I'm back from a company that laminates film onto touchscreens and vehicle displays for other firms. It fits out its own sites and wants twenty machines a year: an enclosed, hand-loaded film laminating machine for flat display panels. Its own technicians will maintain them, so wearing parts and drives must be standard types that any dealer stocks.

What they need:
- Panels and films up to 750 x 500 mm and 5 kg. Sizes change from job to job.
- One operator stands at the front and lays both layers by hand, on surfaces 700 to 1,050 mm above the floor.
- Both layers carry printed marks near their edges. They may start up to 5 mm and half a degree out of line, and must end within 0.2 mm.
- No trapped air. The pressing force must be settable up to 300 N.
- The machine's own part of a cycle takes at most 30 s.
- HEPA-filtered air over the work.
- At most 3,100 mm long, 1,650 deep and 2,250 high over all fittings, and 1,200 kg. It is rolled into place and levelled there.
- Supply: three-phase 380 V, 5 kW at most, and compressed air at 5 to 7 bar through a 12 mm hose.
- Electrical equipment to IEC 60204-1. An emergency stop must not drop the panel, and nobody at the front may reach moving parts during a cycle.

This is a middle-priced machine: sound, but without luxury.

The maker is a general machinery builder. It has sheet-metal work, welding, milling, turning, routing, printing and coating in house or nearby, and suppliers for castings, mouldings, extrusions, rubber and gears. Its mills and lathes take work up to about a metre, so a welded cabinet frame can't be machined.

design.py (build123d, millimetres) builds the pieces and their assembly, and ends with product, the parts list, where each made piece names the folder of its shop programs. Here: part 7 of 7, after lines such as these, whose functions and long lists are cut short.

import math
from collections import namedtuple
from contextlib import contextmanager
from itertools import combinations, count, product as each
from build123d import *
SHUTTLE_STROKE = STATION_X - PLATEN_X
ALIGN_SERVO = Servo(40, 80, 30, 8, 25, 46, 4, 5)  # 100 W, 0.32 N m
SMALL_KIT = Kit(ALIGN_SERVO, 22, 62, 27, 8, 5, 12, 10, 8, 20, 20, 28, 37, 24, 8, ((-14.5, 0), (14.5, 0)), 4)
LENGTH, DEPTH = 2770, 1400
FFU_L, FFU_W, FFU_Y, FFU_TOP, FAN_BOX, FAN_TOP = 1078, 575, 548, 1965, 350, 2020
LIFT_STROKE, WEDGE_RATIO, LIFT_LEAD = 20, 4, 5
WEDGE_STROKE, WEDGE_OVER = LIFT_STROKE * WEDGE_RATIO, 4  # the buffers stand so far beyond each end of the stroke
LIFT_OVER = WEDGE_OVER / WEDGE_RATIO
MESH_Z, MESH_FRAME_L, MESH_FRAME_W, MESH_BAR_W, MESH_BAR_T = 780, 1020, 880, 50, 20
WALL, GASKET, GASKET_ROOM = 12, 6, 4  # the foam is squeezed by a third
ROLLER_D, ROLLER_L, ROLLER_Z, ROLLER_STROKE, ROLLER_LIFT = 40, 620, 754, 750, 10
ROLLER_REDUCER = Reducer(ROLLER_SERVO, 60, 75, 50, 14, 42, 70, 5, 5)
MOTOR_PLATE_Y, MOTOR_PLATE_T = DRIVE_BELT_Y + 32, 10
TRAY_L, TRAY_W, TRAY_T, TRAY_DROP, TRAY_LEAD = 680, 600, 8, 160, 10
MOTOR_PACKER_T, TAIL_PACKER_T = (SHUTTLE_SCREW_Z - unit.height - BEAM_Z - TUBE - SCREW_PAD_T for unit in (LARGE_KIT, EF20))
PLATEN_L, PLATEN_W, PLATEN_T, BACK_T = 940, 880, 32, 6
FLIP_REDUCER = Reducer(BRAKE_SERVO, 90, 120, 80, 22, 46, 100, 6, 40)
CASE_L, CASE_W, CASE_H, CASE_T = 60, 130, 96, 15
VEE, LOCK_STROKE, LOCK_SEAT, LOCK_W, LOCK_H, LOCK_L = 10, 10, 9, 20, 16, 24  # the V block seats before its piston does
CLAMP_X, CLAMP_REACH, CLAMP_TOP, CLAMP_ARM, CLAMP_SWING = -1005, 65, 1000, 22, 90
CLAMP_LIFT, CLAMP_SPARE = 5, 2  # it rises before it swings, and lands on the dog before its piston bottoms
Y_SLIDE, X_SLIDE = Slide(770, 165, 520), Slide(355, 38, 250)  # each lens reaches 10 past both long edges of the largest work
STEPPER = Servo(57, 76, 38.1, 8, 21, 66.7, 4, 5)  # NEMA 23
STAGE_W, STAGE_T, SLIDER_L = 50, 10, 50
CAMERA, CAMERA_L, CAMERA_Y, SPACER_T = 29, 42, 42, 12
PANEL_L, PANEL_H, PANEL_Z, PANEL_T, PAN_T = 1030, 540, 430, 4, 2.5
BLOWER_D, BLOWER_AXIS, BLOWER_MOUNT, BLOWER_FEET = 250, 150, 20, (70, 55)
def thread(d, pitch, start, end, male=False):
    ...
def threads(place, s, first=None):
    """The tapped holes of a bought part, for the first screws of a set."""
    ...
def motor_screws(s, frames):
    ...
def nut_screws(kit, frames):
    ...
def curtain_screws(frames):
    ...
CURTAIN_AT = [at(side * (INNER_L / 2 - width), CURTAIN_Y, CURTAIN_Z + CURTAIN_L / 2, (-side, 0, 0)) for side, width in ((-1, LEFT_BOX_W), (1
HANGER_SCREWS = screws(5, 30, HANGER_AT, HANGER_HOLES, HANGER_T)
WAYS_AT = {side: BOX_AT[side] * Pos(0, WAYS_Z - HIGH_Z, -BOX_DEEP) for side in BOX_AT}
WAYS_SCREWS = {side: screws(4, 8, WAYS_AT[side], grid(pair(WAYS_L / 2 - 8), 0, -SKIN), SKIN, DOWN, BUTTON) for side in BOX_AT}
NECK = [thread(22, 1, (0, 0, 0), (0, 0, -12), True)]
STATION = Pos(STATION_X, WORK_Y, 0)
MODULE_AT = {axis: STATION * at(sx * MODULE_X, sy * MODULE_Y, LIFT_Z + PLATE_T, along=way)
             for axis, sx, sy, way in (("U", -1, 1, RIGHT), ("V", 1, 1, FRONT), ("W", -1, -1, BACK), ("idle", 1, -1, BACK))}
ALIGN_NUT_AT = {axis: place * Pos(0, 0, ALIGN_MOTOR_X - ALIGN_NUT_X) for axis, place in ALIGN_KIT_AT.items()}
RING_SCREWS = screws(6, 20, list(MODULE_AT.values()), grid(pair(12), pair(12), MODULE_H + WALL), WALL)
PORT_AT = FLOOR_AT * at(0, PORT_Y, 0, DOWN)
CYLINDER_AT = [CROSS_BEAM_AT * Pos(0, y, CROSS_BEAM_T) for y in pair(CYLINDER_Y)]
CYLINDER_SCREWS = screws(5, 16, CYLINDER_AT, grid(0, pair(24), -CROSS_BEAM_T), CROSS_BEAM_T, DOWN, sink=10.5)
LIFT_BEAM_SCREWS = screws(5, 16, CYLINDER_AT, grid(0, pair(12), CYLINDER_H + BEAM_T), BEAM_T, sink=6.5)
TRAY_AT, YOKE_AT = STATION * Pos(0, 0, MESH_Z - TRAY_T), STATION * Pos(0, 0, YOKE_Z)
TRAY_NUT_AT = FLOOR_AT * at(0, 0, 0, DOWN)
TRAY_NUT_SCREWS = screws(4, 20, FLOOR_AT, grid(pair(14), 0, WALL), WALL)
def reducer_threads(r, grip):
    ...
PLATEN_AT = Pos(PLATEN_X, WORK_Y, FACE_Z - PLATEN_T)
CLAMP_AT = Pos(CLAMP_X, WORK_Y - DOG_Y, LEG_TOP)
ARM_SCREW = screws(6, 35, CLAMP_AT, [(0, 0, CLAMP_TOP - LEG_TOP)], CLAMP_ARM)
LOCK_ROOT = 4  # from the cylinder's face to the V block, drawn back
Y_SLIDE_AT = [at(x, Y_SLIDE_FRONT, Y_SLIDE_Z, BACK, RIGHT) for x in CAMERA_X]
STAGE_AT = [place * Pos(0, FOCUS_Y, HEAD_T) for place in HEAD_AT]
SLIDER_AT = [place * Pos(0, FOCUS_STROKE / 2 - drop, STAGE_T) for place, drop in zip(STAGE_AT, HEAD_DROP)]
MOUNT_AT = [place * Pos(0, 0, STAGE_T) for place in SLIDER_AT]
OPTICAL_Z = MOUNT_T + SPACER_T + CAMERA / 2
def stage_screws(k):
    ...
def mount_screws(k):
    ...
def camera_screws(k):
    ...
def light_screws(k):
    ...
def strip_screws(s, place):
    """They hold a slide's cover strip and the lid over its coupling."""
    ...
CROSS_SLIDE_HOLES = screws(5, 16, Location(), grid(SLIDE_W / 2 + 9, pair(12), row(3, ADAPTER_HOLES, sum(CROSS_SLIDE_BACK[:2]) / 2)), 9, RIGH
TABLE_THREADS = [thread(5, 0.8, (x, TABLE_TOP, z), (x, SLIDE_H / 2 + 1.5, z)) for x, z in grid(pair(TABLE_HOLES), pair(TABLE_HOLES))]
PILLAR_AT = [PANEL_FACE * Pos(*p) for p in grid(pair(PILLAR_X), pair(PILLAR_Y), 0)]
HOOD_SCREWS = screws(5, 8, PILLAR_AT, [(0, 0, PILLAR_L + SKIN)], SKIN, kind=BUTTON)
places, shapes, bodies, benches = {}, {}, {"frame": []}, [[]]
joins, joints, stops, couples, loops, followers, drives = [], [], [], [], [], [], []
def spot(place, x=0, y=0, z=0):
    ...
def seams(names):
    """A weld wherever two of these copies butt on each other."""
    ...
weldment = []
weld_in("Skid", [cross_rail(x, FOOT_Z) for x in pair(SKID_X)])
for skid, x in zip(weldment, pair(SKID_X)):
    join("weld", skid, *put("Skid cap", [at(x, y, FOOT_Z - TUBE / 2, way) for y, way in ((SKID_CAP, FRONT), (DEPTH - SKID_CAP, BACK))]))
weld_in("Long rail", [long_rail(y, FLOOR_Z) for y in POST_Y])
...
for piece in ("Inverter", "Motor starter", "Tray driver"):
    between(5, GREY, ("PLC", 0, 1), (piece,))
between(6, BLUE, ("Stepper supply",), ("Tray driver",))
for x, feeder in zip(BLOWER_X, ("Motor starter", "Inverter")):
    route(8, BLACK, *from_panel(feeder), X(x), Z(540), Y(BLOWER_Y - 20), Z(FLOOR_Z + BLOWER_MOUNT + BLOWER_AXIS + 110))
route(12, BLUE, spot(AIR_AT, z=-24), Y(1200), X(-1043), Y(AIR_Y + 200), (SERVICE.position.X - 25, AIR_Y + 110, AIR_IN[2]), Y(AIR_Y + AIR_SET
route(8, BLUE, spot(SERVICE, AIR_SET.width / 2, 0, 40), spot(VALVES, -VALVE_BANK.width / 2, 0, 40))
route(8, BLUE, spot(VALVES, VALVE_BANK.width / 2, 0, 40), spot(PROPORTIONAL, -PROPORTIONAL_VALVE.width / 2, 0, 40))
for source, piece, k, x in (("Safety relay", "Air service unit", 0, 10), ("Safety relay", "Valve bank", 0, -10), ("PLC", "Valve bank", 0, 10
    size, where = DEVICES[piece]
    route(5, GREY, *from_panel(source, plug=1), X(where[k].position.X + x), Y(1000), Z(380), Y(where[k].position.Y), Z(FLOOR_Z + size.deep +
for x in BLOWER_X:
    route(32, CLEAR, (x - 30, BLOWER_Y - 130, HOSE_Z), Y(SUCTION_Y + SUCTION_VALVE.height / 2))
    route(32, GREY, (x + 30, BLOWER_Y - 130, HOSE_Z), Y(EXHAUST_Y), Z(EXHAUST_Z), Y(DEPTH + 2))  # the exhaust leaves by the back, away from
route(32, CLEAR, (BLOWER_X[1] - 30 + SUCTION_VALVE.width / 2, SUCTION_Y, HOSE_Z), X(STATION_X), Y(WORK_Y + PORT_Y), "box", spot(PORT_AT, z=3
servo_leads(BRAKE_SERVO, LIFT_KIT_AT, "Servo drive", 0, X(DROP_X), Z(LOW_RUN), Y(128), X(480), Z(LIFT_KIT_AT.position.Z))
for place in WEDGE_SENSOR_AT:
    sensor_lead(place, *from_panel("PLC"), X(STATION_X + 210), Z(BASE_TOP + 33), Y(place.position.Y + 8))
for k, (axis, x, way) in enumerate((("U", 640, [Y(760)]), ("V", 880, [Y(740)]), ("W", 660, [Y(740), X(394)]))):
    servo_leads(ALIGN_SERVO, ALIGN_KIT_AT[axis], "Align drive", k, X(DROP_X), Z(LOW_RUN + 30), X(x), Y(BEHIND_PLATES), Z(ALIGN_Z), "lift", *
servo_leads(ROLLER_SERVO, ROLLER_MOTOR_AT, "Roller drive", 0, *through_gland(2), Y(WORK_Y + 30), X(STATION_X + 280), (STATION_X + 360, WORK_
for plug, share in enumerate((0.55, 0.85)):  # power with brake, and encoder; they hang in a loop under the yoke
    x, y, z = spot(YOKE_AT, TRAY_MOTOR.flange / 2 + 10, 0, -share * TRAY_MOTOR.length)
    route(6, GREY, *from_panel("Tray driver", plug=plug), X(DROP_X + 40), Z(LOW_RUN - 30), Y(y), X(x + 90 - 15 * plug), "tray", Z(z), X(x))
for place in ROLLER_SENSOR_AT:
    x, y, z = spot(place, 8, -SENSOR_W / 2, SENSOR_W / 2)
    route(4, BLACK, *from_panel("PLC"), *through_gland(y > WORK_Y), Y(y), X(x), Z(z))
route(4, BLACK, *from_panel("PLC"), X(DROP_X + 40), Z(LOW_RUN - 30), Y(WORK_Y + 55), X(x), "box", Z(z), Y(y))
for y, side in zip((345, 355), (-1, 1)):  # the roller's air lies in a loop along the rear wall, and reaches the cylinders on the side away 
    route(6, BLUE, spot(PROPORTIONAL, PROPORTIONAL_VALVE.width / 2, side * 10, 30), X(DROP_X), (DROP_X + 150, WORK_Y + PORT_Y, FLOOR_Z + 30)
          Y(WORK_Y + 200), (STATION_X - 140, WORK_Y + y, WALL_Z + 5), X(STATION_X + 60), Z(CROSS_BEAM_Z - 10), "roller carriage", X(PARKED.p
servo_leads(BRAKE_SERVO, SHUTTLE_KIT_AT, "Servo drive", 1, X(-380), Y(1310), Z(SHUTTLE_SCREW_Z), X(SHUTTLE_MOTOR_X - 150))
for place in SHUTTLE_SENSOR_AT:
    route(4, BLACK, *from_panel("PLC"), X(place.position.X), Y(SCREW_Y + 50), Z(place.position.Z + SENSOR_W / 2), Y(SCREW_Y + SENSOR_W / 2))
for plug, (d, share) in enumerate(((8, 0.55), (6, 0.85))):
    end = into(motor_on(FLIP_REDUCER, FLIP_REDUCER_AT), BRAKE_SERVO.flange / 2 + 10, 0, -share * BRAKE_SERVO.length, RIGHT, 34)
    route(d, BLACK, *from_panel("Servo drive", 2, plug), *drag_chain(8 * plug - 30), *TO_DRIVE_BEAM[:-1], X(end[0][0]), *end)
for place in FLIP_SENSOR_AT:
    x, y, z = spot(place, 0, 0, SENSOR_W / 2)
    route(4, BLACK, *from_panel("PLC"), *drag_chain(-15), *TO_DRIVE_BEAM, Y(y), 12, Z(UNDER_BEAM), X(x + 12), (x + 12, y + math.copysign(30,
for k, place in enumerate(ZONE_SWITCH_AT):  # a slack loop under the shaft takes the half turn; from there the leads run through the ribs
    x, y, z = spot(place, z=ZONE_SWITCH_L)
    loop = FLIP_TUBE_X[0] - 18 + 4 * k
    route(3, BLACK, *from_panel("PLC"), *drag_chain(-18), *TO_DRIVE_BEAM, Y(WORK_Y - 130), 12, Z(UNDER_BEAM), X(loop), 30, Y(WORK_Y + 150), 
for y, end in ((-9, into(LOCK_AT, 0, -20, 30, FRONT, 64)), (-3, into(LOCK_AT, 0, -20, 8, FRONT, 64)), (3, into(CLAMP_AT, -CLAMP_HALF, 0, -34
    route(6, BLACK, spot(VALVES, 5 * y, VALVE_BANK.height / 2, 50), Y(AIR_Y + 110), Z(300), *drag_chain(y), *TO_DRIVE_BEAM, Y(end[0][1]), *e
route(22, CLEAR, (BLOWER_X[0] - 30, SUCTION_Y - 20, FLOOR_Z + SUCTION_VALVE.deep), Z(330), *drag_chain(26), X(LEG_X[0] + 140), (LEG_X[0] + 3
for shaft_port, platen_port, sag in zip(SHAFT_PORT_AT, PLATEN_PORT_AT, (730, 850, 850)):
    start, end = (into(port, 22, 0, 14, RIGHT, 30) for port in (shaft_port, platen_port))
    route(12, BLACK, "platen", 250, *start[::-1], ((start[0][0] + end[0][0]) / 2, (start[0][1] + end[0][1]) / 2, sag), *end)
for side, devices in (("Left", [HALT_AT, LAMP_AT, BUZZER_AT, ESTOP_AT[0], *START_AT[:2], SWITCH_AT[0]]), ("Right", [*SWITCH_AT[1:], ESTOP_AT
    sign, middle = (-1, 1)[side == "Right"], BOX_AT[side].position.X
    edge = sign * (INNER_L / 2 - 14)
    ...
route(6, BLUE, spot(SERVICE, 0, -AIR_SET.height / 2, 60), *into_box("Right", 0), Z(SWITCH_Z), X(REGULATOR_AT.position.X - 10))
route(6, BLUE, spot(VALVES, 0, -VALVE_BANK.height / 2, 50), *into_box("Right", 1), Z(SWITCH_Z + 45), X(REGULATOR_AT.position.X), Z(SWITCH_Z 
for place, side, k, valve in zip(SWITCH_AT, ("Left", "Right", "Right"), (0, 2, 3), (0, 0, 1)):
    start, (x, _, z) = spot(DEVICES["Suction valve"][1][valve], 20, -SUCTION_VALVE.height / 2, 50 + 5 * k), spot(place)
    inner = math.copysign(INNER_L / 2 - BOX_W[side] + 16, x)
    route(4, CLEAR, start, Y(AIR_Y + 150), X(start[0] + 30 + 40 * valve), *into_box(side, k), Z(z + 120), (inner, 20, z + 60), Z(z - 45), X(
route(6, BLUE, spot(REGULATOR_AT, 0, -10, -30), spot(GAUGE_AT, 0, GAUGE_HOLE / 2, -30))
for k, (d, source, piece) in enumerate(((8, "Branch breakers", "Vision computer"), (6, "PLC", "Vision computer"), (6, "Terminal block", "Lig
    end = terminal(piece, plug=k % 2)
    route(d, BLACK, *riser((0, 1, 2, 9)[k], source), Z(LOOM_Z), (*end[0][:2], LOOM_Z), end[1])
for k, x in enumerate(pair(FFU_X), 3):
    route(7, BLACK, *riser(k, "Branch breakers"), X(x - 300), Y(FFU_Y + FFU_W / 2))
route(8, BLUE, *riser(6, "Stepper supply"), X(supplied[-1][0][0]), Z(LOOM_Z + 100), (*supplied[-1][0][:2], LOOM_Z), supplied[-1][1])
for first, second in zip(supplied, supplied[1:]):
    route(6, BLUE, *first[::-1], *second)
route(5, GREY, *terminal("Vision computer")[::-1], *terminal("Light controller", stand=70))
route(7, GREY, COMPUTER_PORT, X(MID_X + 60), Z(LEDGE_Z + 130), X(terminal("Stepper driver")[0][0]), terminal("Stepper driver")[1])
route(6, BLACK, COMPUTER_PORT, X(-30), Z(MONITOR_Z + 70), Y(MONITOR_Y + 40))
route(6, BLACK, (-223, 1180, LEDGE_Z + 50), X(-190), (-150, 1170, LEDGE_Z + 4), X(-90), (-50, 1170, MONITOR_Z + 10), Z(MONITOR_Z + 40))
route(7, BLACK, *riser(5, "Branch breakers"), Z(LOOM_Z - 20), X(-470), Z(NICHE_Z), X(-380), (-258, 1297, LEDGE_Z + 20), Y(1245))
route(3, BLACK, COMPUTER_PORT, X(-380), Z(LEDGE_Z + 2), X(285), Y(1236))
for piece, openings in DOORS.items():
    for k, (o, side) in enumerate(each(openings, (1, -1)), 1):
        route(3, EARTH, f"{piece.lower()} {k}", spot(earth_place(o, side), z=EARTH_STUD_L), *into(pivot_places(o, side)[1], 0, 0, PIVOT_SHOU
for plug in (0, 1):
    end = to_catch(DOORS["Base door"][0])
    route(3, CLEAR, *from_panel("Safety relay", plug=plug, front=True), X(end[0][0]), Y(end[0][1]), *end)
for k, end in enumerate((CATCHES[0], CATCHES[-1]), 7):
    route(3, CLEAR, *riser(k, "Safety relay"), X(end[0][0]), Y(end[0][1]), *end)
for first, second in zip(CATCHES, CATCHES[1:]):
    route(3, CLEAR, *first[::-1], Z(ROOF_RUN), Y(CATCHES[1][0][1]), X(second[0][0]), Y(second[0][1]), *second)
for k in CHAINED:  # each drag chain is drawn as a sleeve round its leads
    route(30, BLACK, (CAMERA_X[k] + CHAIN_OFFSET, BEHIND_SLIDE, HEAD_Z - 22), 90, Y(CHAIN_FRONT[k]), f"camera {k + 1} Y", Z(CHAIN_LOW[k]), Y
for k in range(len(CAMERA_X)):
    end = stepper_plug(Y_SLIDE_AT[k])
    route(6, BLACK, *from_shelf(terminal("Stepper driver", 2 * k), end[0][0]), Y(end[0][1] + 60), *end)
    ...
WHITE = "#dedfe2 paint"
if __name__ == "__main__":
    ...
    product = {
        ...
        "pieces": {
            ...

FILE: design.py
            "Terminal strip": {"bought": "terminal strip 24 ways, 1.5 mm2", "finish": "#9a9ea2 plastic", "grams": 90, "threads": threads(WAYS_AT["Left"], WAYS_SCREWS["Left"])},
            "Light curtain": {"bought": "safety light curtain bar 320, type 4, 24 V, with clamp foot", "finish": "#f2b800 paint", "grams": 380, "threads": threads(CURTAIN_AT[0], curtain_screws(CURTAIN_AT[0]))},
            "Curtain window": {"bought": "safety light curtain bar 320, type 4, 24 V, with clamp foot", "finish": "black plastic", "grams": 40},
            "Curtain foot": {"bought": "safety light curtain bar 320, type 4, 24 V, with clamp foot", "finish": "chrome", "grams": 50},
            "Cable gland": {"bought": "cable gland M20 x 1.5 for a 13 mm cord or several leads", "finish": "black plastic", "grams": 15, "threads": [thread(20, 1.5, (0, 0, 0), (0, 0, -12), True)]},
            "Gland nut": {"bought": "gland lock nut M20 x 1.5", "finish": "black plastic", "grams": 3, "threads": [thread(20, 1.5, (0, 0, 0), (0, 0, 6))]},
            "Air coupling": {"bought": "bulkhead quick coupling for 12 mm air hose", "finish": "brass", "grams": 70, "threads": NECK},
            "Main switch": {"bought": "rotary isolator 4-pole 400 V 25 A, 22 mm mount", "finish": "#c8202a plastic", "grams": 140, "threads": NECK},
            "Monitor": {"bought": "LCD monitor 20 inch, 220 V 20 W, on its stand", "finish": "black plastic", "grams": 2400},
            "Monitor screen": {"bought": "LCD monitor 20 inch, 220 V 20 W, on its stand", "finish": "#08090b plastic", "grams": 500},
            "Mouse": {"bought": "USB mouse", "finish": "black plastic", "grams": 90},
            "Socket box": {"bought": "socket box 220 V 10 A with plug", "finish": "#d6cec4 plastic", "grams": 180},
            "Socket plug": {"bought": "socket box 220 V 10 A with plug", "finish": "black plastic", "grams": 60},
            "Bearer pad": {"folder": "bearer_pad", "material": "mild steel S235", "finish": WHITE},
            "Level shim": {"folder": "level_shim", "material": "stainless steel 304", "finish": "steel"},
            "Base plate": {"folder": "base_plate", "material": "aluminium 6061-T6", "finish": "anodised aluminium"},
            "Motor riser": {"folder": "motor_riser", "material": "aluminium 6061-T6", "finish": "anodised aluminium"},
            "Wedge rail": {"bought": "linear guide HGH15CA on HGR15", "finish": "steel", "grams": 230},
            "Wedge frame": {"folder": "wedge_frame", "material": "structural steel S355", "finish": "zinc steel"},
            "Wedge": {"folder": "wedge", "material": "alloy steel 42CrMo4", "finish": "blackened steel"},
            "Post bushing": {"bought": "flanged linear ball bushing LMK30UU", "finish": "steel", "grams": 470},
            "Guide post": {"folder": "guide_post", "material": "hardened shaft steel", "finish": "steel"},
            "Post cap": {"folder": "post_cap", "material": "aluminium 6061-T6", "finish": "anodised aluminium"},
            "Lift plate": {"folder": "lift_plate", "material": "aluminium 6061-T6", "finish": "anodised aluminium"},
            "Follower block": {"folder": "follower_block", "material": "aluminium 6061-T6", "finish": "anodised aluminium"},
            "Follower stud": {"bought": "cam follower CF12, 30 x 14", "finish": "steel", "grams": 45, "threads": [thread(12, 1.5, (0, 0, -12), (0, 0, -25), True)]},
            "Follower nut": {"bought": "hexagon nut M12 x 1.5, 19 across flats", "finish": "zinc steel", "grams": 11, "threads": [thread(12, 1.5, (0, 0, 0), (0, 0, 7))]},
            "Follower roller": {"bought": "cam follower CF12, 30 x 14", "finish": "steel", "grams": 50},
            "Lift screw": {"bought": "ball screw 25 x 5, 225 long, with flanged nut", "finish": "steel", "grams": 650},
            "Lift nut": {"bought": "ball screw 25 x 5, 225 long, with flanged nut", "finish": "steel", "grams": 450},
            "Module base": {"bought": "XY-theta alignment module, crossed rollers, 110 x 136 x 75", "finish": "blackened steel", "grams": 950},
            "Module lower slide": {"bought": "XY-theta alignment module, crossed rollers, 110 x 136 x 75", "finish": "steel", "grams": 1200, "threads": threads(MODULE_AT["U"], nut_screws(SMALL_KIT, ALIGN_NUT_AT["U"]))},
            "Module upper slide": {"bought": "XY-theta alignment module, crossed rollers, 110 x 136 x 75", "finish": "blackened steel", "grams": 700},
            "Module ring": {"bought": "XY-theta alignment module, crossed rollers, 110 x 136 x 75", "finish": "steel", "grams": 400, "threads": threads(MODULE_AT["U"], RING_SCREWS, 4)},
            "Small support unit": {"bought": "ball screw support unit MBK10 with motor bracket and paired angular-contact bearings", "finish": "blackened steel", "grams": 450, "threads": threads(Location(), motor_screws(ALIGN_SERVO, Location()))},
            "Small support sleeve": {"bought": "ball screw support unit MBK10 with motor bracket and paired angular-contact bearings", "finish": "steel", "grams": 35},
            "Small coupling": {"bought": "disc clamp coupling D20 8 x 8", "finish": "aluminium", "grams": 18},
            "Align screw": {"bought": "ball screw 12 x 2, 123 long, with flanged nut", "finish": "steel", "grams": 90},
            "Align nut": {"bought": "ball screw 12 x 2, 123 long, with flanged nut", "finish": "steel", "grams": 80},
            "Align servo": {"bought": "AC servo motor 100 W 220 V 3000 rpm with 17-bit absolute encoder", "finish": "black paint", "grams": 380},
            "Align servo rotor": {"bought": "AC servo motor 100 W 220 V 3000 rpm with 17-bit absolute encoder", "finish": "steel", "grams": 90},
            "Box floor": {"folder": "box_floor", "material": "aluminium 6061-T6", "finish": "anodised aluminium"},
            "Lead gland": {"bought": "cable gland M12 x 1.5 for 3 to 6.5 mm", "finish": "black plastic", "grams": 5, "threads": [thread(12, 1.5, (0, 0, 0), (0, 0, -12), True)]},
            "Suction port": {"bought": "flanged hose barb 32", "finish": "aluminium", "grams": 50},
            "Box side wall": {"folder": "box_side_wall", "material": "aluminium 6061-T6", "finish": "anodised aluminium"},
            "Box idler wall": {"folder": "box_idler_wall", "material": "aluminium 6061-T6", "finish": "anodised aluminium"},
            "Box drive wall": {"folder": "box_drive_wall", "material": "aluminium 6061-T6", "finish": "anodised aluminium"},
            "Rim block": {"folder": "rim_block", "material": "aluminium 6061-T6", "finish": "anodised aluminium"},
            "Rim gasket": {"folder": "rim_gasket", "material": "foam", "finish": "black foam"},
            "Long mesh bar": {"folder": "long_mesh_bar", "material": "aluminium 6061-T6", "finish": "aluminium"},
            "Short mesh bar": {"folder": "short_mesh_bar", "material": "aluminium 6061-T6", "finish": "aluminium"},
            "Mesh": {"bought": "polyester screen mesh, 250 count, stretched to 20 N/cm", "finish": "#b9b7b0 fabric", "grams": 60, "material": "fabric"},
            "Mesh mask": {"folder": "mesh_mask", "material": "PET", "finish": "#d9d5ca plastic", "flexible": True},
            "Mesh border": {"folder": "mesh_border", "material": "PET", "finish": "#cfccc4 plastic", "flexible": True},
            "Roller rail": {"bought": "linear guide HGH15CA on HGR15", "finish": "steel", "grams": 1230},
            "Carriage cheek": {"folder": "carriage_cheek", "material": "aluminium 6061-T6", "finish": "anodised aluminium"},
            "Cross beam": {"folder": "cross_beam", "material": "aluminium 6061-T6", "finish": "anodised aluminium"},
            "Roller cylinder": {"bought": "guided compact air cylinder 25 x 10, spring return, with reed switches", "finish": "aluminium", "grams": 260, "threads": threads(CYLINDER_AT[0], CYLINDER_SCREWS, 2)},
            "Roller cylinder table": {"bought": "guided compact air cylinder 25 x 10, spring return, with reed switches", "finish": "steel", "grams": 110, "threads": threads(CYLINDER_AT[0], LIFT_BEAM_SCREWS, 2)},
            "Roller beam": {"folder": "roller_beam", "material": "aluminium 6061-T6", "finish": "anodised aluminium"},
            "Roller bracket": {"folder": "roller_bracket", "material": "aluminium 6061-T6", "finish": "anodised aluminium"},
            "Bearing 6901 outer": {"bought": "sealed ball bearing 6901-2RS, 12 x 24 x 6", "finish": "steel", "grams": 7},
            "Bearing 6901 inner": {"bought": "sealed ball bearing 6901-2RS, 12 x 24 x 6", "finish": "steel", "grams": 4},
            "Roller core": {"folder": "roller_core", "material": "mild steel S235", "finish": "steel"},
            "Roller stub": {"folder": "roller_stub", "material": "mild steel S235", "finish": "steel"},
            "Roller cover": {"folder": "roller_cover", "material": "TPU", "finish": "#c070c8 rubber"},
            "Backer cradle": {"folder": "backer_cradle", "material": "aluminium 6061-T6", "finish": "anodised aluminium"},
            "Backer": {"bought": "needle-bearing support roller 16 x 100, bore 6", "finish": "steel", "grams": 120},
            "Backer pin": {"bought": "ISO2338 6x120"},
            "Belt clamp": {"folder": "belt_clamp", "material": "aluminium 6061-T6", "finish": "anodised aluminium"},
            "Belt jaw": {"bought": "toothed clamp plate for HTD 5M belt, 15 wide", "finish": "aluminium", "grams": 14},

            "Pillow block": {"folder": "pillow_block", "material": "aluminium 6061-T6", "finish": "anodised aluminium"},
            "Belt shim": {"folder": "belt_shim", "material": "stainless steel 304", "finish": "steel"},
            "Bearing 6002 outer": {"bought": "sealed ball bearing 6002-2RS, 15 x 32 x 9", "finish": "steel", "grams": 20},
            "Bearing 6002 inner": {"bought": "sealed ball bearing 6002-2RS, 15 x 32 x 9", "finish": "steel", "grams": 10},
            "Cross shaft": {"bought": "ground linear shaft 15 h6 x 728", "finish": "steel", "grams": 1010},
            "Pulley": {"bought": "timing pulley HTD 5M, 30 teeth, keyless clamp bore 15", "finish": "aluminium", "grams": 90},
            "Drive pulley": {"bought": "timing pulley HTD 5M, 30 teeth, keyless clamp bore 14", "finish": "aluminium", "grams": 90},
            "Roller belt": {"bought": "timing belt HTD 1930-5M-15", "finish": "#d8b020 rubber", "grams": 110, "material": "rubber"},
            "Drive belt": {"bought": "timing belt HTD 350-5M-15", "finish": "black rubber", "grams": 20, "material": "rubber"},
            "Roller reducer": {"bought": "planetary reducer PLF060, 5:1, with clamp hub", "finish": "aluminium", "grams": 650, "threads": reducer_threads(ROLLER_REDUCER, MOTOR_PLATE_T)},
            "Roller reducer input": {"bought": "planetary reducer PLF060, 5:1, with clamp hub", "finish": "steel", "grams": 100},
            "Roller reducer output": {"bought": "planetary reducer PLF060, 5:1, with clamp hub", "finish": "steel", "grams": 250},
            "Roller servo": {"bought": "AC servo motor 400 W 220 V 3000 rpm with 17-bit absolute encoder", "finish": "black paint", "grams": 1000},
            "Roller servo rotor": {"bought": "AC servo motor 400 W 220 V 3000 rpm with 17-bit absolute encoder", "finish": "steel", "grams": 300},
            "Motor plate": {"folder": "motor_plate", "material": "aluminium 6061-T6", "finish": "anodised aluminium"},
            "Tray": {"folder": "tray", "material": "aluminium 6061-T6", "finish": "anodised aluminium"},
            "Tray rod": {"folder": "tray_rod", "material": "hardened shaft steel", "finish": "steel"},
            "Tray bushing": {"bought": "flanged linear ball bushing LMH20UU with seals", "finish": "steel", "grams": 170},
            "Long stop sleeve": {"folder": "long_stop_sleeve", "material": "acetal (POM)", "finish": "white plastic"},
            "Short stop sleeve": {"folder": "short_stop_sleeve", "material": "acetal (POM)", "finish": "white plastic"},
            "Yoke": {"folder": "yoke", "material": "aluminium 6061-T6", "finish": "anodised aluminium"},
            "Tray motor": {"bought": "closed-loop stepper motor NEMA 23, 1 N m, 2.8 A, with 24 V spring brake 1.5 N m, lead screw 12 x 10 and nut", "finish": "black paint", "grams": 1250},
            "Tray screw": {"bought": "closed-loop stepper motor NEMA 23, 1 N m, 2.8 A, with 24 V spring brake 1.5 N m, lead screw 12 x 10 and nut", "finish": "steel", "grams": 300},
            "Tray nut": {"bought": "closed-loop stepper motor NEMA 23, 1 N m, 2.8 A, with 24 V spring brake 1.5 N m, lead screw 12 x 10 and nut", "finish": "brass", "grams": 60, "threads": threads(TRAY_NUT_AT, TRAY_NUT_SCREWS)},
            "Rail pad": {"folder": "rail_pad", "material": "mild steel S235", "finish": "steel"},
            "Rail grout": {"bought": "epoxy chocking compound, poured, 0.4 L", "finish": "#55585c plastic", "grams": 570},
            "Screw beam": {"folder": "screw_beam", "material": "mild steel S235", "finish": WHITE},
            "Switch pad": {"folder": "switch_pad", "material": "mild steel S235", "finish": WHITE},
            "Motor pad": {"folder": "motor_pad", "material": "mild steel S235", "finish": WHITE},
            "Tail pad": {"folder": "tail_pad", "material": "mild steel S235", "finish": WHITE},
            "Motor packer": {"folder": "motor_packer", "material": "aluminium 6061-T6", "finish": "aluminium"},
            "Tail packer": {"folder": "tail_packer", "material": "aluminium 6061-T6", "finish": "aluminium"},
            "Shuttle rail": {"bought": "linear guide HGH25CA on HGR25", "finish": "steel", "grams": 7470},
            "Shuttle screw": {"bought": "ball screw 25 x 20, 1310 long, with flanged nut", "finish": "steel", "grams": 4400},
            "Shuttle nut": {"bought": "ball screw 25 x 20, 1310 long, with flanged nut", "finish": "steel", "grams": 450},
            "Shuttle servo": {"bought": "AC servo motor 750 W 220 V 3000 rpm with 24 V brake and 17-bit absolute encoder", "finish": "black paint", "grams": 2700},
            "Shuttle servo rotor": {"bought": "AC servo motor 750 W 220 V 3000 rpm with 24 V brake and 17-bit absolute encoder", "finish": "steel", "grams": 900},
            "Tail support": {"bought": "ball screw support unit EF20, floating end", "finish": "blackened steel", "grams": 600},
            "Tail bearing outer": {"bought": "ball screw support unit EF20, floating end", "finish": "steel", "grams": 70},
            "Tail bearing inner": {"bought": "ball screw support unit EF20, floating end", "finish": "steel", "grams": 35},
            "Leg foot": {"folder": "leg_foot", "material": "aluminium 6061-T6", "finish": "anodised aluminium"},
            "Drive foot": {"folder": "drive_foot", "material": "aluminium 6061-T6", "finish": "anodised aluminium"},
            "Front left leg": {"folder": "front_left_leg", "material": "aluminium 6061-T6", "finish": "anodised aluminium"},
            "Front right leg": {"folder": "front_right_leg", "material": "aluminium 6061-T6", "finish": "anodised aluminium"},
            "Rear left leg": {"folder": "rear_left_leg", "material": "aluminium 6061-T6", "finish": "anodised aluminium"},
            "Rear right leg": {"folder": "rear_right_leg", "material": "aluminium 6061-T6", "finish": "anodised aluminium"},
            "Tie bar": {"folder": "tie_bar", "material": "aluminium 6061-T6", "finish": "anodised aluminium"},
            "Chain lug": {"folder": "chain_lug", "material": "mild steel S235", "finish": "zinc steel"},
            "Drive beam": {"folder": "drive_beam", "material": "aluminium 6061-T6", "finish": "anodised aluminium"},
            "Suction beam": {"folder": "suction_beam", "material": "aluminium 6061-T6", "finish": "anodised aluminium"},
            "Bearing 6007 outer": {"bought": "sealed ball bearing 6007-2RS, 35 x 62 x 14", "finish": "steel", "grams": 100},
            "Bearing 6007 inner": {"bought": "sealed ball bearing 6007-2RS, 35 x 62 x 14", "finish": "steel", "grams": 50},
            "Bearing cap": {"folder": "bearing_cap", "material": "aluminium 6061-T6", "finish": "anodised aluminium"},
            "Union cap": {"folder": "union_cap", "material": "aluminium 6061-T6", "finish": "anodised aluminium"},
            "Lip seal": {"bought": "rotary shaft seal TC 25 x 40 x 7, NBR", "finish": "black rubber", "grams": 8, "material": "rubber NBR"},
            "Suction elbow": {"bought": "brass elbow M24 x 1.5 with 19 mm hose barb", "finish": "brass", "grams": 160, "threads": [thread(24, 1.5, (0, 0, 0), (0, 0, -14), True)]},
            "Hose elbow": {"bought": "push-in elbow M12 x 1.5 for 12 mm tube", "finish": "black plastic", "grams": 18, "threads": [thread(12, 1.5, (0, 0, 0), (0, 0, -6), True)]},
            "Zone switch": {"bought": "miniature vacuum switch M5, 24 V, adjustable from -1 kPa", "finish": "black plastic", "grams": 8, "threads": [thread(5, 0.8, (0, 0, 0), (0, 0, -BACK_T), True)]},
            "Flip tube": {"folder": "flip_tube", "material": "structural steel S355", "finish": "zinc steel"},
            "Shaft pin": {"bought": "ISO2338 8x40"},
            "Drive stub": {"folder": "drive_stub", "material": "structural steel S355", "finish": "zinc steel"},
            "Suction stub": {"folder": "suction_stub", "material": "structural steel S355", "finish": "zinc steel"},
            "Rib": {"folder": "rib", "material": "aluminium 6061-T6", "finish": "anodised aluminium"},
            "Platen": {"folder": "platen", "material": "aluminium 6061-T6", "finish": "anodised aluminium"},
            "Platen seal": {"folder": "platen_seal", "material": "rubber NBR", "finish": "black rubber"},
            "Back plate": {"folder": "back_plate", "material": "aluminium 6061-T6", "finish": "anodised aluminium"},
            "Platen mask": {"folder": "platen_mask", "material": "PET", "finish": "#dcd9d3 plastic", "flexible": True},
            "Dog": {"folder": "dog", "material": "steel C45", "finish": "zinc steel"},
            "Rest block": {"folder": "rest_block", "material": "steel C45", "finish": "blackened steel"},
            "V block": {"folder": "v_block", "material": "steel C45", "finish": "blackened steel"},
            "Lock cylinder": {"bought": "compact air cylinder 25 x 10 with reed switches", "finish": "aluminium", "grams": 130},
            "Lock piston": {"bought": "compact air cylinder 25 x 10 with reed switches", "finish": "steel", "grams": 50, "threads": [thread(6, 1, (0, 0, -LOCK_ROOT), (0, 0, -LOCK_ROOT - 10), True)]},
            "Clamp cylinder": {"bought": "flat-turning swing clamp air cylinder 20, 90 degrees, with reed switches", "finish": "aluminium", "grams": 210},
            "Clamp piston": {"bought": "flat-turning swing clamp air cylinder 20, 90 degrees, with reed switches", "finish": "steel", "grams": 22},
            "Clamp rod": {"bought": "flat-turning swing clamp air cylinder 20, 90 degrees, with reed switches", "finish": "steel", "grams": 85, "threads": threads(CLAMP_AT, ARM_SCREW)},
            "Clamp arm": {"folder": "clamp_arm", "material": "aluminium 6061-T6", "finish": "anodised aluminium"},
            "Pressure screw": {"bought": "clamp pressure screw M8 x 105", "finish": "blackened steel", "grams": 40, "threads": [thread(8, 1.25, (0, 0, 0), (0, 0, 105), True)]},
            "Lock nut": {"bought": "ISO4032 M8"},
            "Case cheek": {"folder": "case_cheek", "material": "aluminium 6061-T6", "finish": "anodised aluminium"},
            "Case end": {"folder": "case_end", "material": "aluminium 6061-T6", "finish": "anodised aluminium"},
            "Case lid": {"folder": "case_lid", "material": "aluminium 5052-H32", "finish": "anodised aluminium"},
            "Flip coupling": {"bought": "disc clamp coupling D65 25 x 22, 120 N m", "finish": "aluminium", "grams": 520},
            "Flip reducer": {"bought": "planetary reducer PLF090, 40:1, with clamp hub", "finish": "aluminium", "grams": 2500, "threads": reducer_threads(FLIP_REDUCER, CASE_T)},
            "Flip reducer input": {"bought": "planetary reducer PLF090, 40:1, with clamp hub", "finish": "steel", "grams": 300},
            "Flip reducer output": {"bought": "planetary reducer PLF090, 40:1, with clamp hub", "finish": "steel", "grams": 1100},
            "Long slide": {"bought": "ball screw slide 54 x 50, lead 5, stroke 520, with clamp coupling and three limit switches", "finish": "black paint", "grams": 2400, "threads": threads(Y_SLIDE_AT[0], HANGER_SCREWS, 4) + threads(Location(), strip_screws(Y_SLIDE, Location())) + threads(Location(), motor_screws(STEPPER, Location()))},
            "Long slide screw": {"bought": "ball screw slide 54 x 50, lead 5, stroke 520, with clamp coupling and three limit switches", "finish": "steel", "grams": 630},
            "Long slide table": {"bought": "ball screw slide 54 x 50, lead 5, stroke 520, with clamp coupling and three limit switches", "finish": "black paint", "grams": 300, "threads": TABLE_THREADS},
            "Cross slide": {"bought": "ball screw slide 54 x 50, lead 5, stroke 250, with clamp coupling and three limit switches", "finish": "black paint", "grams": 1100, "threads": threads(Location(), CROSS_SLIDE_HOLES) + threads(Location(), strip_screws(X_SLIDE, Location())) + threads(Location(), motor_screws(STEPPER, Location()))},
            "Cross slide screw": {"bought": "ball screw slide 54 x 50, lead 5, stroke 250, with clamp coupling and three limit switches", "finish": "steel", "grams": 285},
            "Cross slide table": {"bought": "ball screw slide 54 x 50, lead 5, stroke 250, with clamp coupling and three limit switches", "finish": "black paint", "grams": 300, "threads": TABLE_THREADS},
            "Cross slide switch": {"bought": "ball screw slide 54 x 50, lead 5, stroke 250, with clamp coupling and three limit switches", "finish": "#a03020 plastic", "grams": 12},
            "Stepper": {"bought": "double-shaft stepper motor NEMA 23, 1 N m, 2.8 A", "finish": "black paint", "grams": 820},
            "Stepper rotor": {"bought": "double-shaft stepper motor NEMA 23, 1 N m, 2.8 A", "finish": "steel", "grams": 160},
            "Hand knob": {"folder": "hand_knob", "material": "aluminium 6061-T6", "finish": "anodised aluminium"},
            "Slide adapter": {"folder": "slide_adapter", "material": "aluminium 6061-T6", "finish": "anodised aluminium"},
            "Chain bracket": {"folder": "chain_bracket", "material": "aluminium 5052-H32", "finish": "anodised aluminium"},
            "Head plate": {"folder": "head_plate", "material": "aluminium 6061-T6", "finish": "anodised aluminium"},
            "Focus stage": {"bought": "manual dovetail stage 50 x 50, worm feed, stroke 25, with lock screw", "finish": "aluminium", "grams": 110, "threads": threads(STAGE_AT[0] * Pos(0, 0, STAGE_T), stage_screws(0))},
            "Focus slider": {"bought": "manual dovetail stage 50 x 50, worm feed, stroke 25, with lock screw", "finish": "aluminium", "grams": 60, "threads": threads(SLIDER_AT[0], mount_screws(0))},
            "Camera plate": {"folder": "camera_plate", "material": "aluminium 6061-T6", "finish": "anodised aluminium"},
            "Camera spacer": {"folder": "camera_spacer", "material": "aluminium 6061-T6", "finish": "anodised aluminium"},
            "Camera": {"bought": "GigE camera 3072 x 2048, 29 x 29, C-mount, power over Ethernet (IEEE 802.3af) 3 W", "finish": "aluminium", "grams": 90, "threads": threads(MOUNT_AT[0], camera_screws(0)) + [thread(25.4, 0.794, (0, CAMERA_Y - CAMERA_L / 2, OPTICAL_Z), (0, CAMERA_Y - CAMERA_L / 2 + 5, OPTICAL_Z))]},
            "Lens": {"bought": "C-mount lens 75 mm", "finish": "black paint", "grams": 140, "threads": [thread(25.4, 0.794, (0, 0, 0), (0, 0, -4), True)]},
            "Coaxial light": {"bought": "coaxial LED light 50 x 50, 24 V 8 W", "finish": "#262628 paint", "grams": 380, "threads": threads(MOUNT_AT[0], light_screws(0))},
            "Light lid screw": {"bought": "coaxial LED light 50 x 50, 24 V 8 W", "finish": "chrome", "grams": 0.5},
            "Electrical plate": {"folder": "electrical_plate", "material": "galvanised steel DX51D", "finish": "zinc steel"},
            "Switchgear hood": {"folder": "switchgear_hood", "material": "steel DC01", "finish": WHITE},
            "Hood seal": {"folder": "hood_seal", "material": "foam", "finish": "black foam"},
            "Hood pillar": {"bought": "steel hexagon spacer M5 male and female, 10 x 215", "finish": "zinc steel", "grams": 145, "threads": [thread(5, 0.8, (0, 0, 0), (0, 0, -PANEL_T), True)] + threads(PILLAR_AT[0], HOOD_SCREWS, 1)},
            "Cable entry": {"bought": "snap-in cable entry frame 70 x 64 with foam seal", "finish": "black plastic", "grams": 20},
            "Hood fan": {"bought": "snap-in filter fan 148 x 148, 24 V 5 W, 55 m3/h, IP54", "finish": "#c8cacc plastic", "grams": 520},
            "Hood filter": {"bought": "snap-in inlet filter 148 x 148, IP54", "finish": "#c8cacc plastic", "grams": 170},
            "Shelf": {"folder": "shelf", "material": "steel DC01", "finish": WHITE},
            "Well floor pan": {"folder": "well_floor_pan", "material": "steel DC01", "finish": WHITE},
            "Servo drive": {"bought": "AC servo drive 750 W 220 V with quick-stop input, braking resistor, safe torque off and brake output", "finish": "#30343a plastic", "grams": 1300},
            "Roller drive": {"bought": "AC servo drive 400 W 220 V with quick-stop input, dynamic brake and safe torque off", "finish": "#30343a plastic", "grams": 900},
            "Align drive": {"bought": "AC servo drive 100 W 220 V with quick-stop input, dynamic brake and safe torque off", "finish": "#30343a plastic", "grams": 800},
            "Inverter": {"bought": "frequency inverter 750 W 380 V with motor protection", "finish": "#4a5058 plastic", "grams": 1500},
            "Control supply": {"bought": "power supply 220 V to 24 V 10 A, fused and current-limited", "finish": "aluminium", "grams": 1000},
            "Stepper supply": {"bought": "power supply 220 V to 48 V 10 A, fused and current-limited", "finish": "aluminium", "grams": 1300},
            "Tray driver": {"bought": "closed-loop stepper driver 48 V 4.2 A with safe torque off and brake output", "finish": "black paint", "grams": 260},
            "Stepper driver": {"bought": "stepper driver 48 V 4.2 A", "finish": "black paint", "grams": 260},
            "Breaker": {"bought": "earth-leakage circuit breaker 4-pole 400 V 16 A 30 mA", "finish": "white plastic", "grams": 600},
            "Branch breakers": {"bought": "row of four miniature circuit breakers 230 V, 6 A, curve C", "finish": "white plastic", "grams": 480},
            "Motor starter": {"bought": "motor starter 400 V 1.6 A: protective breaker and contactor, coil 24 V", "finish": "#8a8e92 plastic", "grams": 650},
            "Contactor": {"bought": "contactor 3-pole 400 V 18 A, coil 24 V, mirror contact", "finish": "#8a8e92 plastic", "grams": 380},
            "Safety relay": {"bought": "configurable safety relay 24 V, 20 inputs, four safe outputs with timers and four signal outputs", "finish": "#f2c200 plastic", "grams": 250},
            "PLC": {"bought": "PLC 24 V with motion bus, 48 inputs, 32 outputs and two analogue outputs", "finish": "#2c2e32 plastic", "grams": 900},
            "Terminal block": {"bought": "terminal block row, 48 ways, 4 mm2, with earth terminals", "finish": "#9a9ea2 plastic", "grams": 500},
            "Vision computer": {"bought": "industrial computer 220 V 120 W with four PoE GigE ports (IEEE 802.3af) and motion card", "finish": "#3a3d42 paint", "grams": 5200},
            "Light controller": {"bought": "four-channel LED light controller 24 V 48 W", "finish": "black paint", "grams": 900},
            "Air service unit": {"bought": "air filter-regulator with monitored safety dump valve 24 V, 1 MPa, 800 L/min", "finish": "#c8cacc plastic", "grams": 700},
            "Valve bank": {"bought": "solenoid valve bank, 24 V, one spring-return and two double-solenoid 5/2 air valves", "finish": "#c8cacc plastic", "grams": 1100},
            "Proportional valve": {"bought": "electro-pneumatic regulator 24 V, 0 to 0.5 MPa", "finish": "#c8cacc plastic", "grams": 300},
            "Suction valve": {"bought": "3/2 vacuum solenoid valve G1, normally open, 24 V 8 W", "finish": "#c8cacc plastic", "grams": 650},
            "Wiring duct": {"bought": "slotted wiring duct 60 x 60", "finish": "#9a9ea2 plastic", "grams": 330},
            "Blower mount": {"bought": "rubber mount 25 x 20, M6 male and female", "finish": "black rubber", "grams": 25, "threads": [thread(6, 1, (0, 0, 0), (0, 0, -10), True), thread(6, 1, (0, 0, BLOWER_MOUNT), (0, 0, BLOWER_MOUNT - 8))]},
            "Blower": {"bought": "side-channel blower 380 V 550 W, 95 m3/h, with silencers, relief valve and thermal switch", "finish": "#8e9296 paint", "grams": 12000},
            "Button screw M4x6": {"bought": "ISO7380 M4x6"},
            "Button screw M3x6": {"bought": "ISO7380 M3x6"},
            "Button screw M4x8": {"bought": "ISO7380 M4x8"},
            "Button screw M5x8": {"bought": "ISO7380 M5x8"},
            "Cap screw M3x6": {"bought": "ISO4762 M3x6"},
            "Cap screw M3x18": {"bought": "ISO4762 M3x18"},
            "Cap screw M4x8": {"bought": "ISO4762 M4x8"},
            "Cap screw M4x10": {"bought": "ISO4762 M4x10"},
            "Cap screw M4x12": {"bought": "ISO4762 M4x12"},
            "Cap screw M4x16": {"bought": "ISO4762 M4x16"},
            "Cap screw M4x20": {"bought": "ISO4762 M4x20"},
            "Cap screw M4x22": {"bought": "ISO4762 M4x22"},
            "Cap screw M4x40": {"bought": "ISO4762 M4x40"},
            "Cap screw M4x45": {"bought": "ISO4762 M4x45"},
            "Cap screw M5x10": {"bought": "ISO4762 M5x10"},
            "Cap screw M5x12": {"bought": "ISO4762 M5x12"},
            "Cap screw M5x16": {"bought": "ISO4762 M5x16"},
            "Cap screw M5x20": {"bought": "ISO4762 M5x20"},
            "Cap screw M5x25": {"bought": "ISO4762 M5x25"},
            "Cap screw M5x30": {"bought": "ISO4762 M5x30"},
            "Cap screw M5x35": {"bought": "ISO4762 M5x35"},
            "Cap screw M5x40": {"bought": "ISO4762 M5x40"},
            "Cap screw M6x12": {"bought": "ISO4762 M6x12"},
            "Cap screw M6x16": {"bought": "ISO4762 M6x16"},
            "Cap screw M6x20": {"bought": "ISO4762 M6x20"},
            "Cap screw M6x25": {"bought": "ISO4762 M6x25"},
            "Cap screw M6x35": {"bought": "ISO4762 M6x35"},
            "Cap screw M8x22": {"bought": "ISO4762 M8x22"},
            "Cap screw M8x25": {"bought": "ISO4762 M8x25"},
            "Cap screw M8x30": {"bought": "ISO4762 M8x30"},
            "Cap screw M8x35": {"bought": "ISO4762 M8x35"},
            "Cap screw M8x90": {"bought": "ISO4762 M8x90"},
            "Cap screw M10x30": {"bought": "ISO4762 M10x30"},
            "Cap screw M10x55": {"bought": "ISO4762 M10x55"},
            "Countersunk screw M3x22": {"bought": "ISO10642 M3x22"},
            "Countersunk screw M4x12": {"bought": "ISO10642 M4x12"},
            "Countersunk screw M4x16": {"bought": "ISO10642 M4x16"},
            "Countersunk screw M5x16": {"bought": "ISO10642 M5x16"},
            "Countersunk screw M8x20": {"bought": "ISO10642 M8x20"},
            "Countersunk screw M6x30": {"bought": "ISO10642 M6x30"},
            "Hex screw M6x10": {"bought": "ISO4017 M6x10"},
            "Hex screw M8x35": {"bought": "ISO4017 M8x35"},
            "Set screw M4x4": {"bought": "ISO4026 M4x4"},
            "Set screw M4x8": {"bought": "ISO4026 M4x8"},
            "Set screw M6x16": {"bought": "ISO4026 M6x16"},
        },
        "bodies": bodies,
        "joins": seams(weldment) + joins,
        "joints": joints,
        "stops": stops,
        "loops": loops,
        "couples": couples,
        "followers": followers,
        "drives": drives,
        "order": benches[0],
        "bends": [[mesh, "Roller cover-1"], [mesh_mask, "Roller cover-1"]],  # the roller presses the mesh up against the platen
        "tools": [{"on": platen, "at": spot(PLATEN_AT, z=PLATEN_T), "payload_kg": 5}, {"on": mesh, "at": spot(STATION, z=MESH_Z), "payload_kg": 5}],
        "carries": [{"on": [platen], "newtons": 50}],

        # Supply: 380 V three-phase with neutral, 16 A, through main switch and earth-leakage breaker.
        # Earth: the cord's core lands on the frame's stud. From there one lead goes to the earth terminals, and a slack one to the inlet cover. The hood and each door have a strap; the covers' screws have toothed washers.
        # 220 V, 16 A, spread over the three phases, behind both contactors, which only an emergency stop opens: seven servo drives and the 48 V supply.
        # 380 V, ahead of the contactors, so that a stop doesn't drop the work: the platen's blower through its starter (1.6 A), and the mesh's through the inverter, which sets its suction.
        # 220 V, four 6 A branch breakers: the 24 V supply; the computer; the monitor's socket; both 160 W filter fans.
        # 48 V, 10 A: nine stepper drivers (4.2 A peak) for the 2.8 A motors of tray and camera slides. The eight camera drivers share one bus to the motion card; their limit switches share the motor's lead. The tray has a lead for power and brake, and one for its encoder.
        # 24 V, 10 A: PLC, touchscreen, safety relay, contactor coils, valves, four brakes, switches, lamp, buzzer, the hood's fan and light controller.
        # Servo drives 1 to 3 (750 W, 13 A peak): lift, shuttle and flip, each with a brake. Roller drive (400 W, 8 A peak). Align drives 1 to 3 (100 W, 3 A peak): U, V, W.
        #   Each has a power lead of 1.5 mm2, which carries the brake's pair from the drive's brake output, and an encoder lead. Bus, quick-stop and torque-off pairs run from drive to drive.
        # PLC inputs: the safety relay's state; ten proximity switches (4 mm leads); three zone switches (3 mm leads); start and stop buttons and vacuum switches (the two panel looms); the cylinders' reed switches (along their air lines, not drawn
        # PLC outputs: valve bank (roller, V lock, clamp), proportional valve and two suction valves (5 mm leads); starter, inverter and tray driver; lamp and buzzer (left loom).
        # The PLC lets the platen turn only over its well and with 3 kPa of vacuum in all three zones, the shuttle move only with the box down, and the roller travel only with the tray down.
        # Safety relay inputs, two channels each: both emergency stops, light curtain, door contacts, and the feedback of contactors and dump valve. The left panel's outer green button is its reset.
        #   Any of them first gives quick stop to all drives and the motion card (IEC 60204-1, category 1). The shuttle stops from 500 mm/s in 0.04 s and 10 mm; its brake alone, if the mains fail, needs 30 mm.
        #   Output 1, at once: the valve bank's coil supply. The roller drops; clamp and V lock stay as they are, and no PLC output can move them.
        #   Output 2, after 0.2 s: torque off at the servo drives and the tray's driver, and the four brakes close. That is all that curtain and doors do: the drives keep their mains, the cameras their hold, the tray its height.
        #   Outputs 3 and 4, on an emergency stop only: the dump valve vents all cylinders, and after 0.2 s both contactors open.
        # Air, 0.5 to 0.7 MPa: from the service unit through the valve bank and the proportional valve to the roller, and through the panel's regulator to the valves of clamp and V lock.
        # Each camera takes its power (48 V, 3 W) through its network lead from a PoE port of the computer, and each light a lead to its channel of the light controller.
        "cables": cables,
        "show": [{"move": {"camera 1 X": -80, "camera 2 X": 100, "camera 3 X": -90, "camera 4 X": 120, "camera 1 Y": -110, "camera 2 Y": -110, "camera 3 Y": 330, "camera 4 Y": 330, "clamp stroke": CLAMP_LIFT}, "seconds": 0.7},
                 {"move": {"clamp": -CLAMP_SWING}, "seconds": 0.3},
                 {"move": {"flip": -180, "align U": 6, "align V": 5, "align W": -4}, "seconds": 1.6},
                 {"move": {"V lock": LOCK_SEAT, "shuttle": SHUTTLE_STROKE, "tray": -TRAY_DROP}, "seconds": 1.4},
                 {"move": {"wedges": WEDGE_STROKE, "roller lift": ROLLER_LIFT - 3}, "seconds": 0.4},
                 {"move": {"roller travel": ROLLER_STROKE}, "seconds": 1},
                 {"move": {"wedges": 0, "roller lift": 0}, "seconds": 0.4},
                 {"move": {"shuttle": 0, "V lock": 0, "roller travel": 0}, "seconds": 1.2},
                 {"move": {"flip": 0, "tray": 0}, "seconds": 1.4},
                 {"move": {"clamp": 0}, "seconds": 0.3},
                 {"move": {"clamp stroke": 0}, "seconds": 0.2}],
        "spec": {"size": [LENGTH, DEPTH, FAN_TOP], "grams": 1000000, "volts": 380, "watts": 5000,
                 "work": [{"drive": "wedges", "by": "motor", "out": "lift", "travel": LIFT_STROKE + 2 * LIFT_OVER, "newtons": 3000, "rated": 2700}],
                 "flows": [{"of": "air", "bar": 0.005, "in": spot(TRAY_AT, z=-40), "out": spot(PORT_AT, z=-WALL / 2), "bore": 25}]},  # below the air outside, from under the perforated tray to the hose
    }
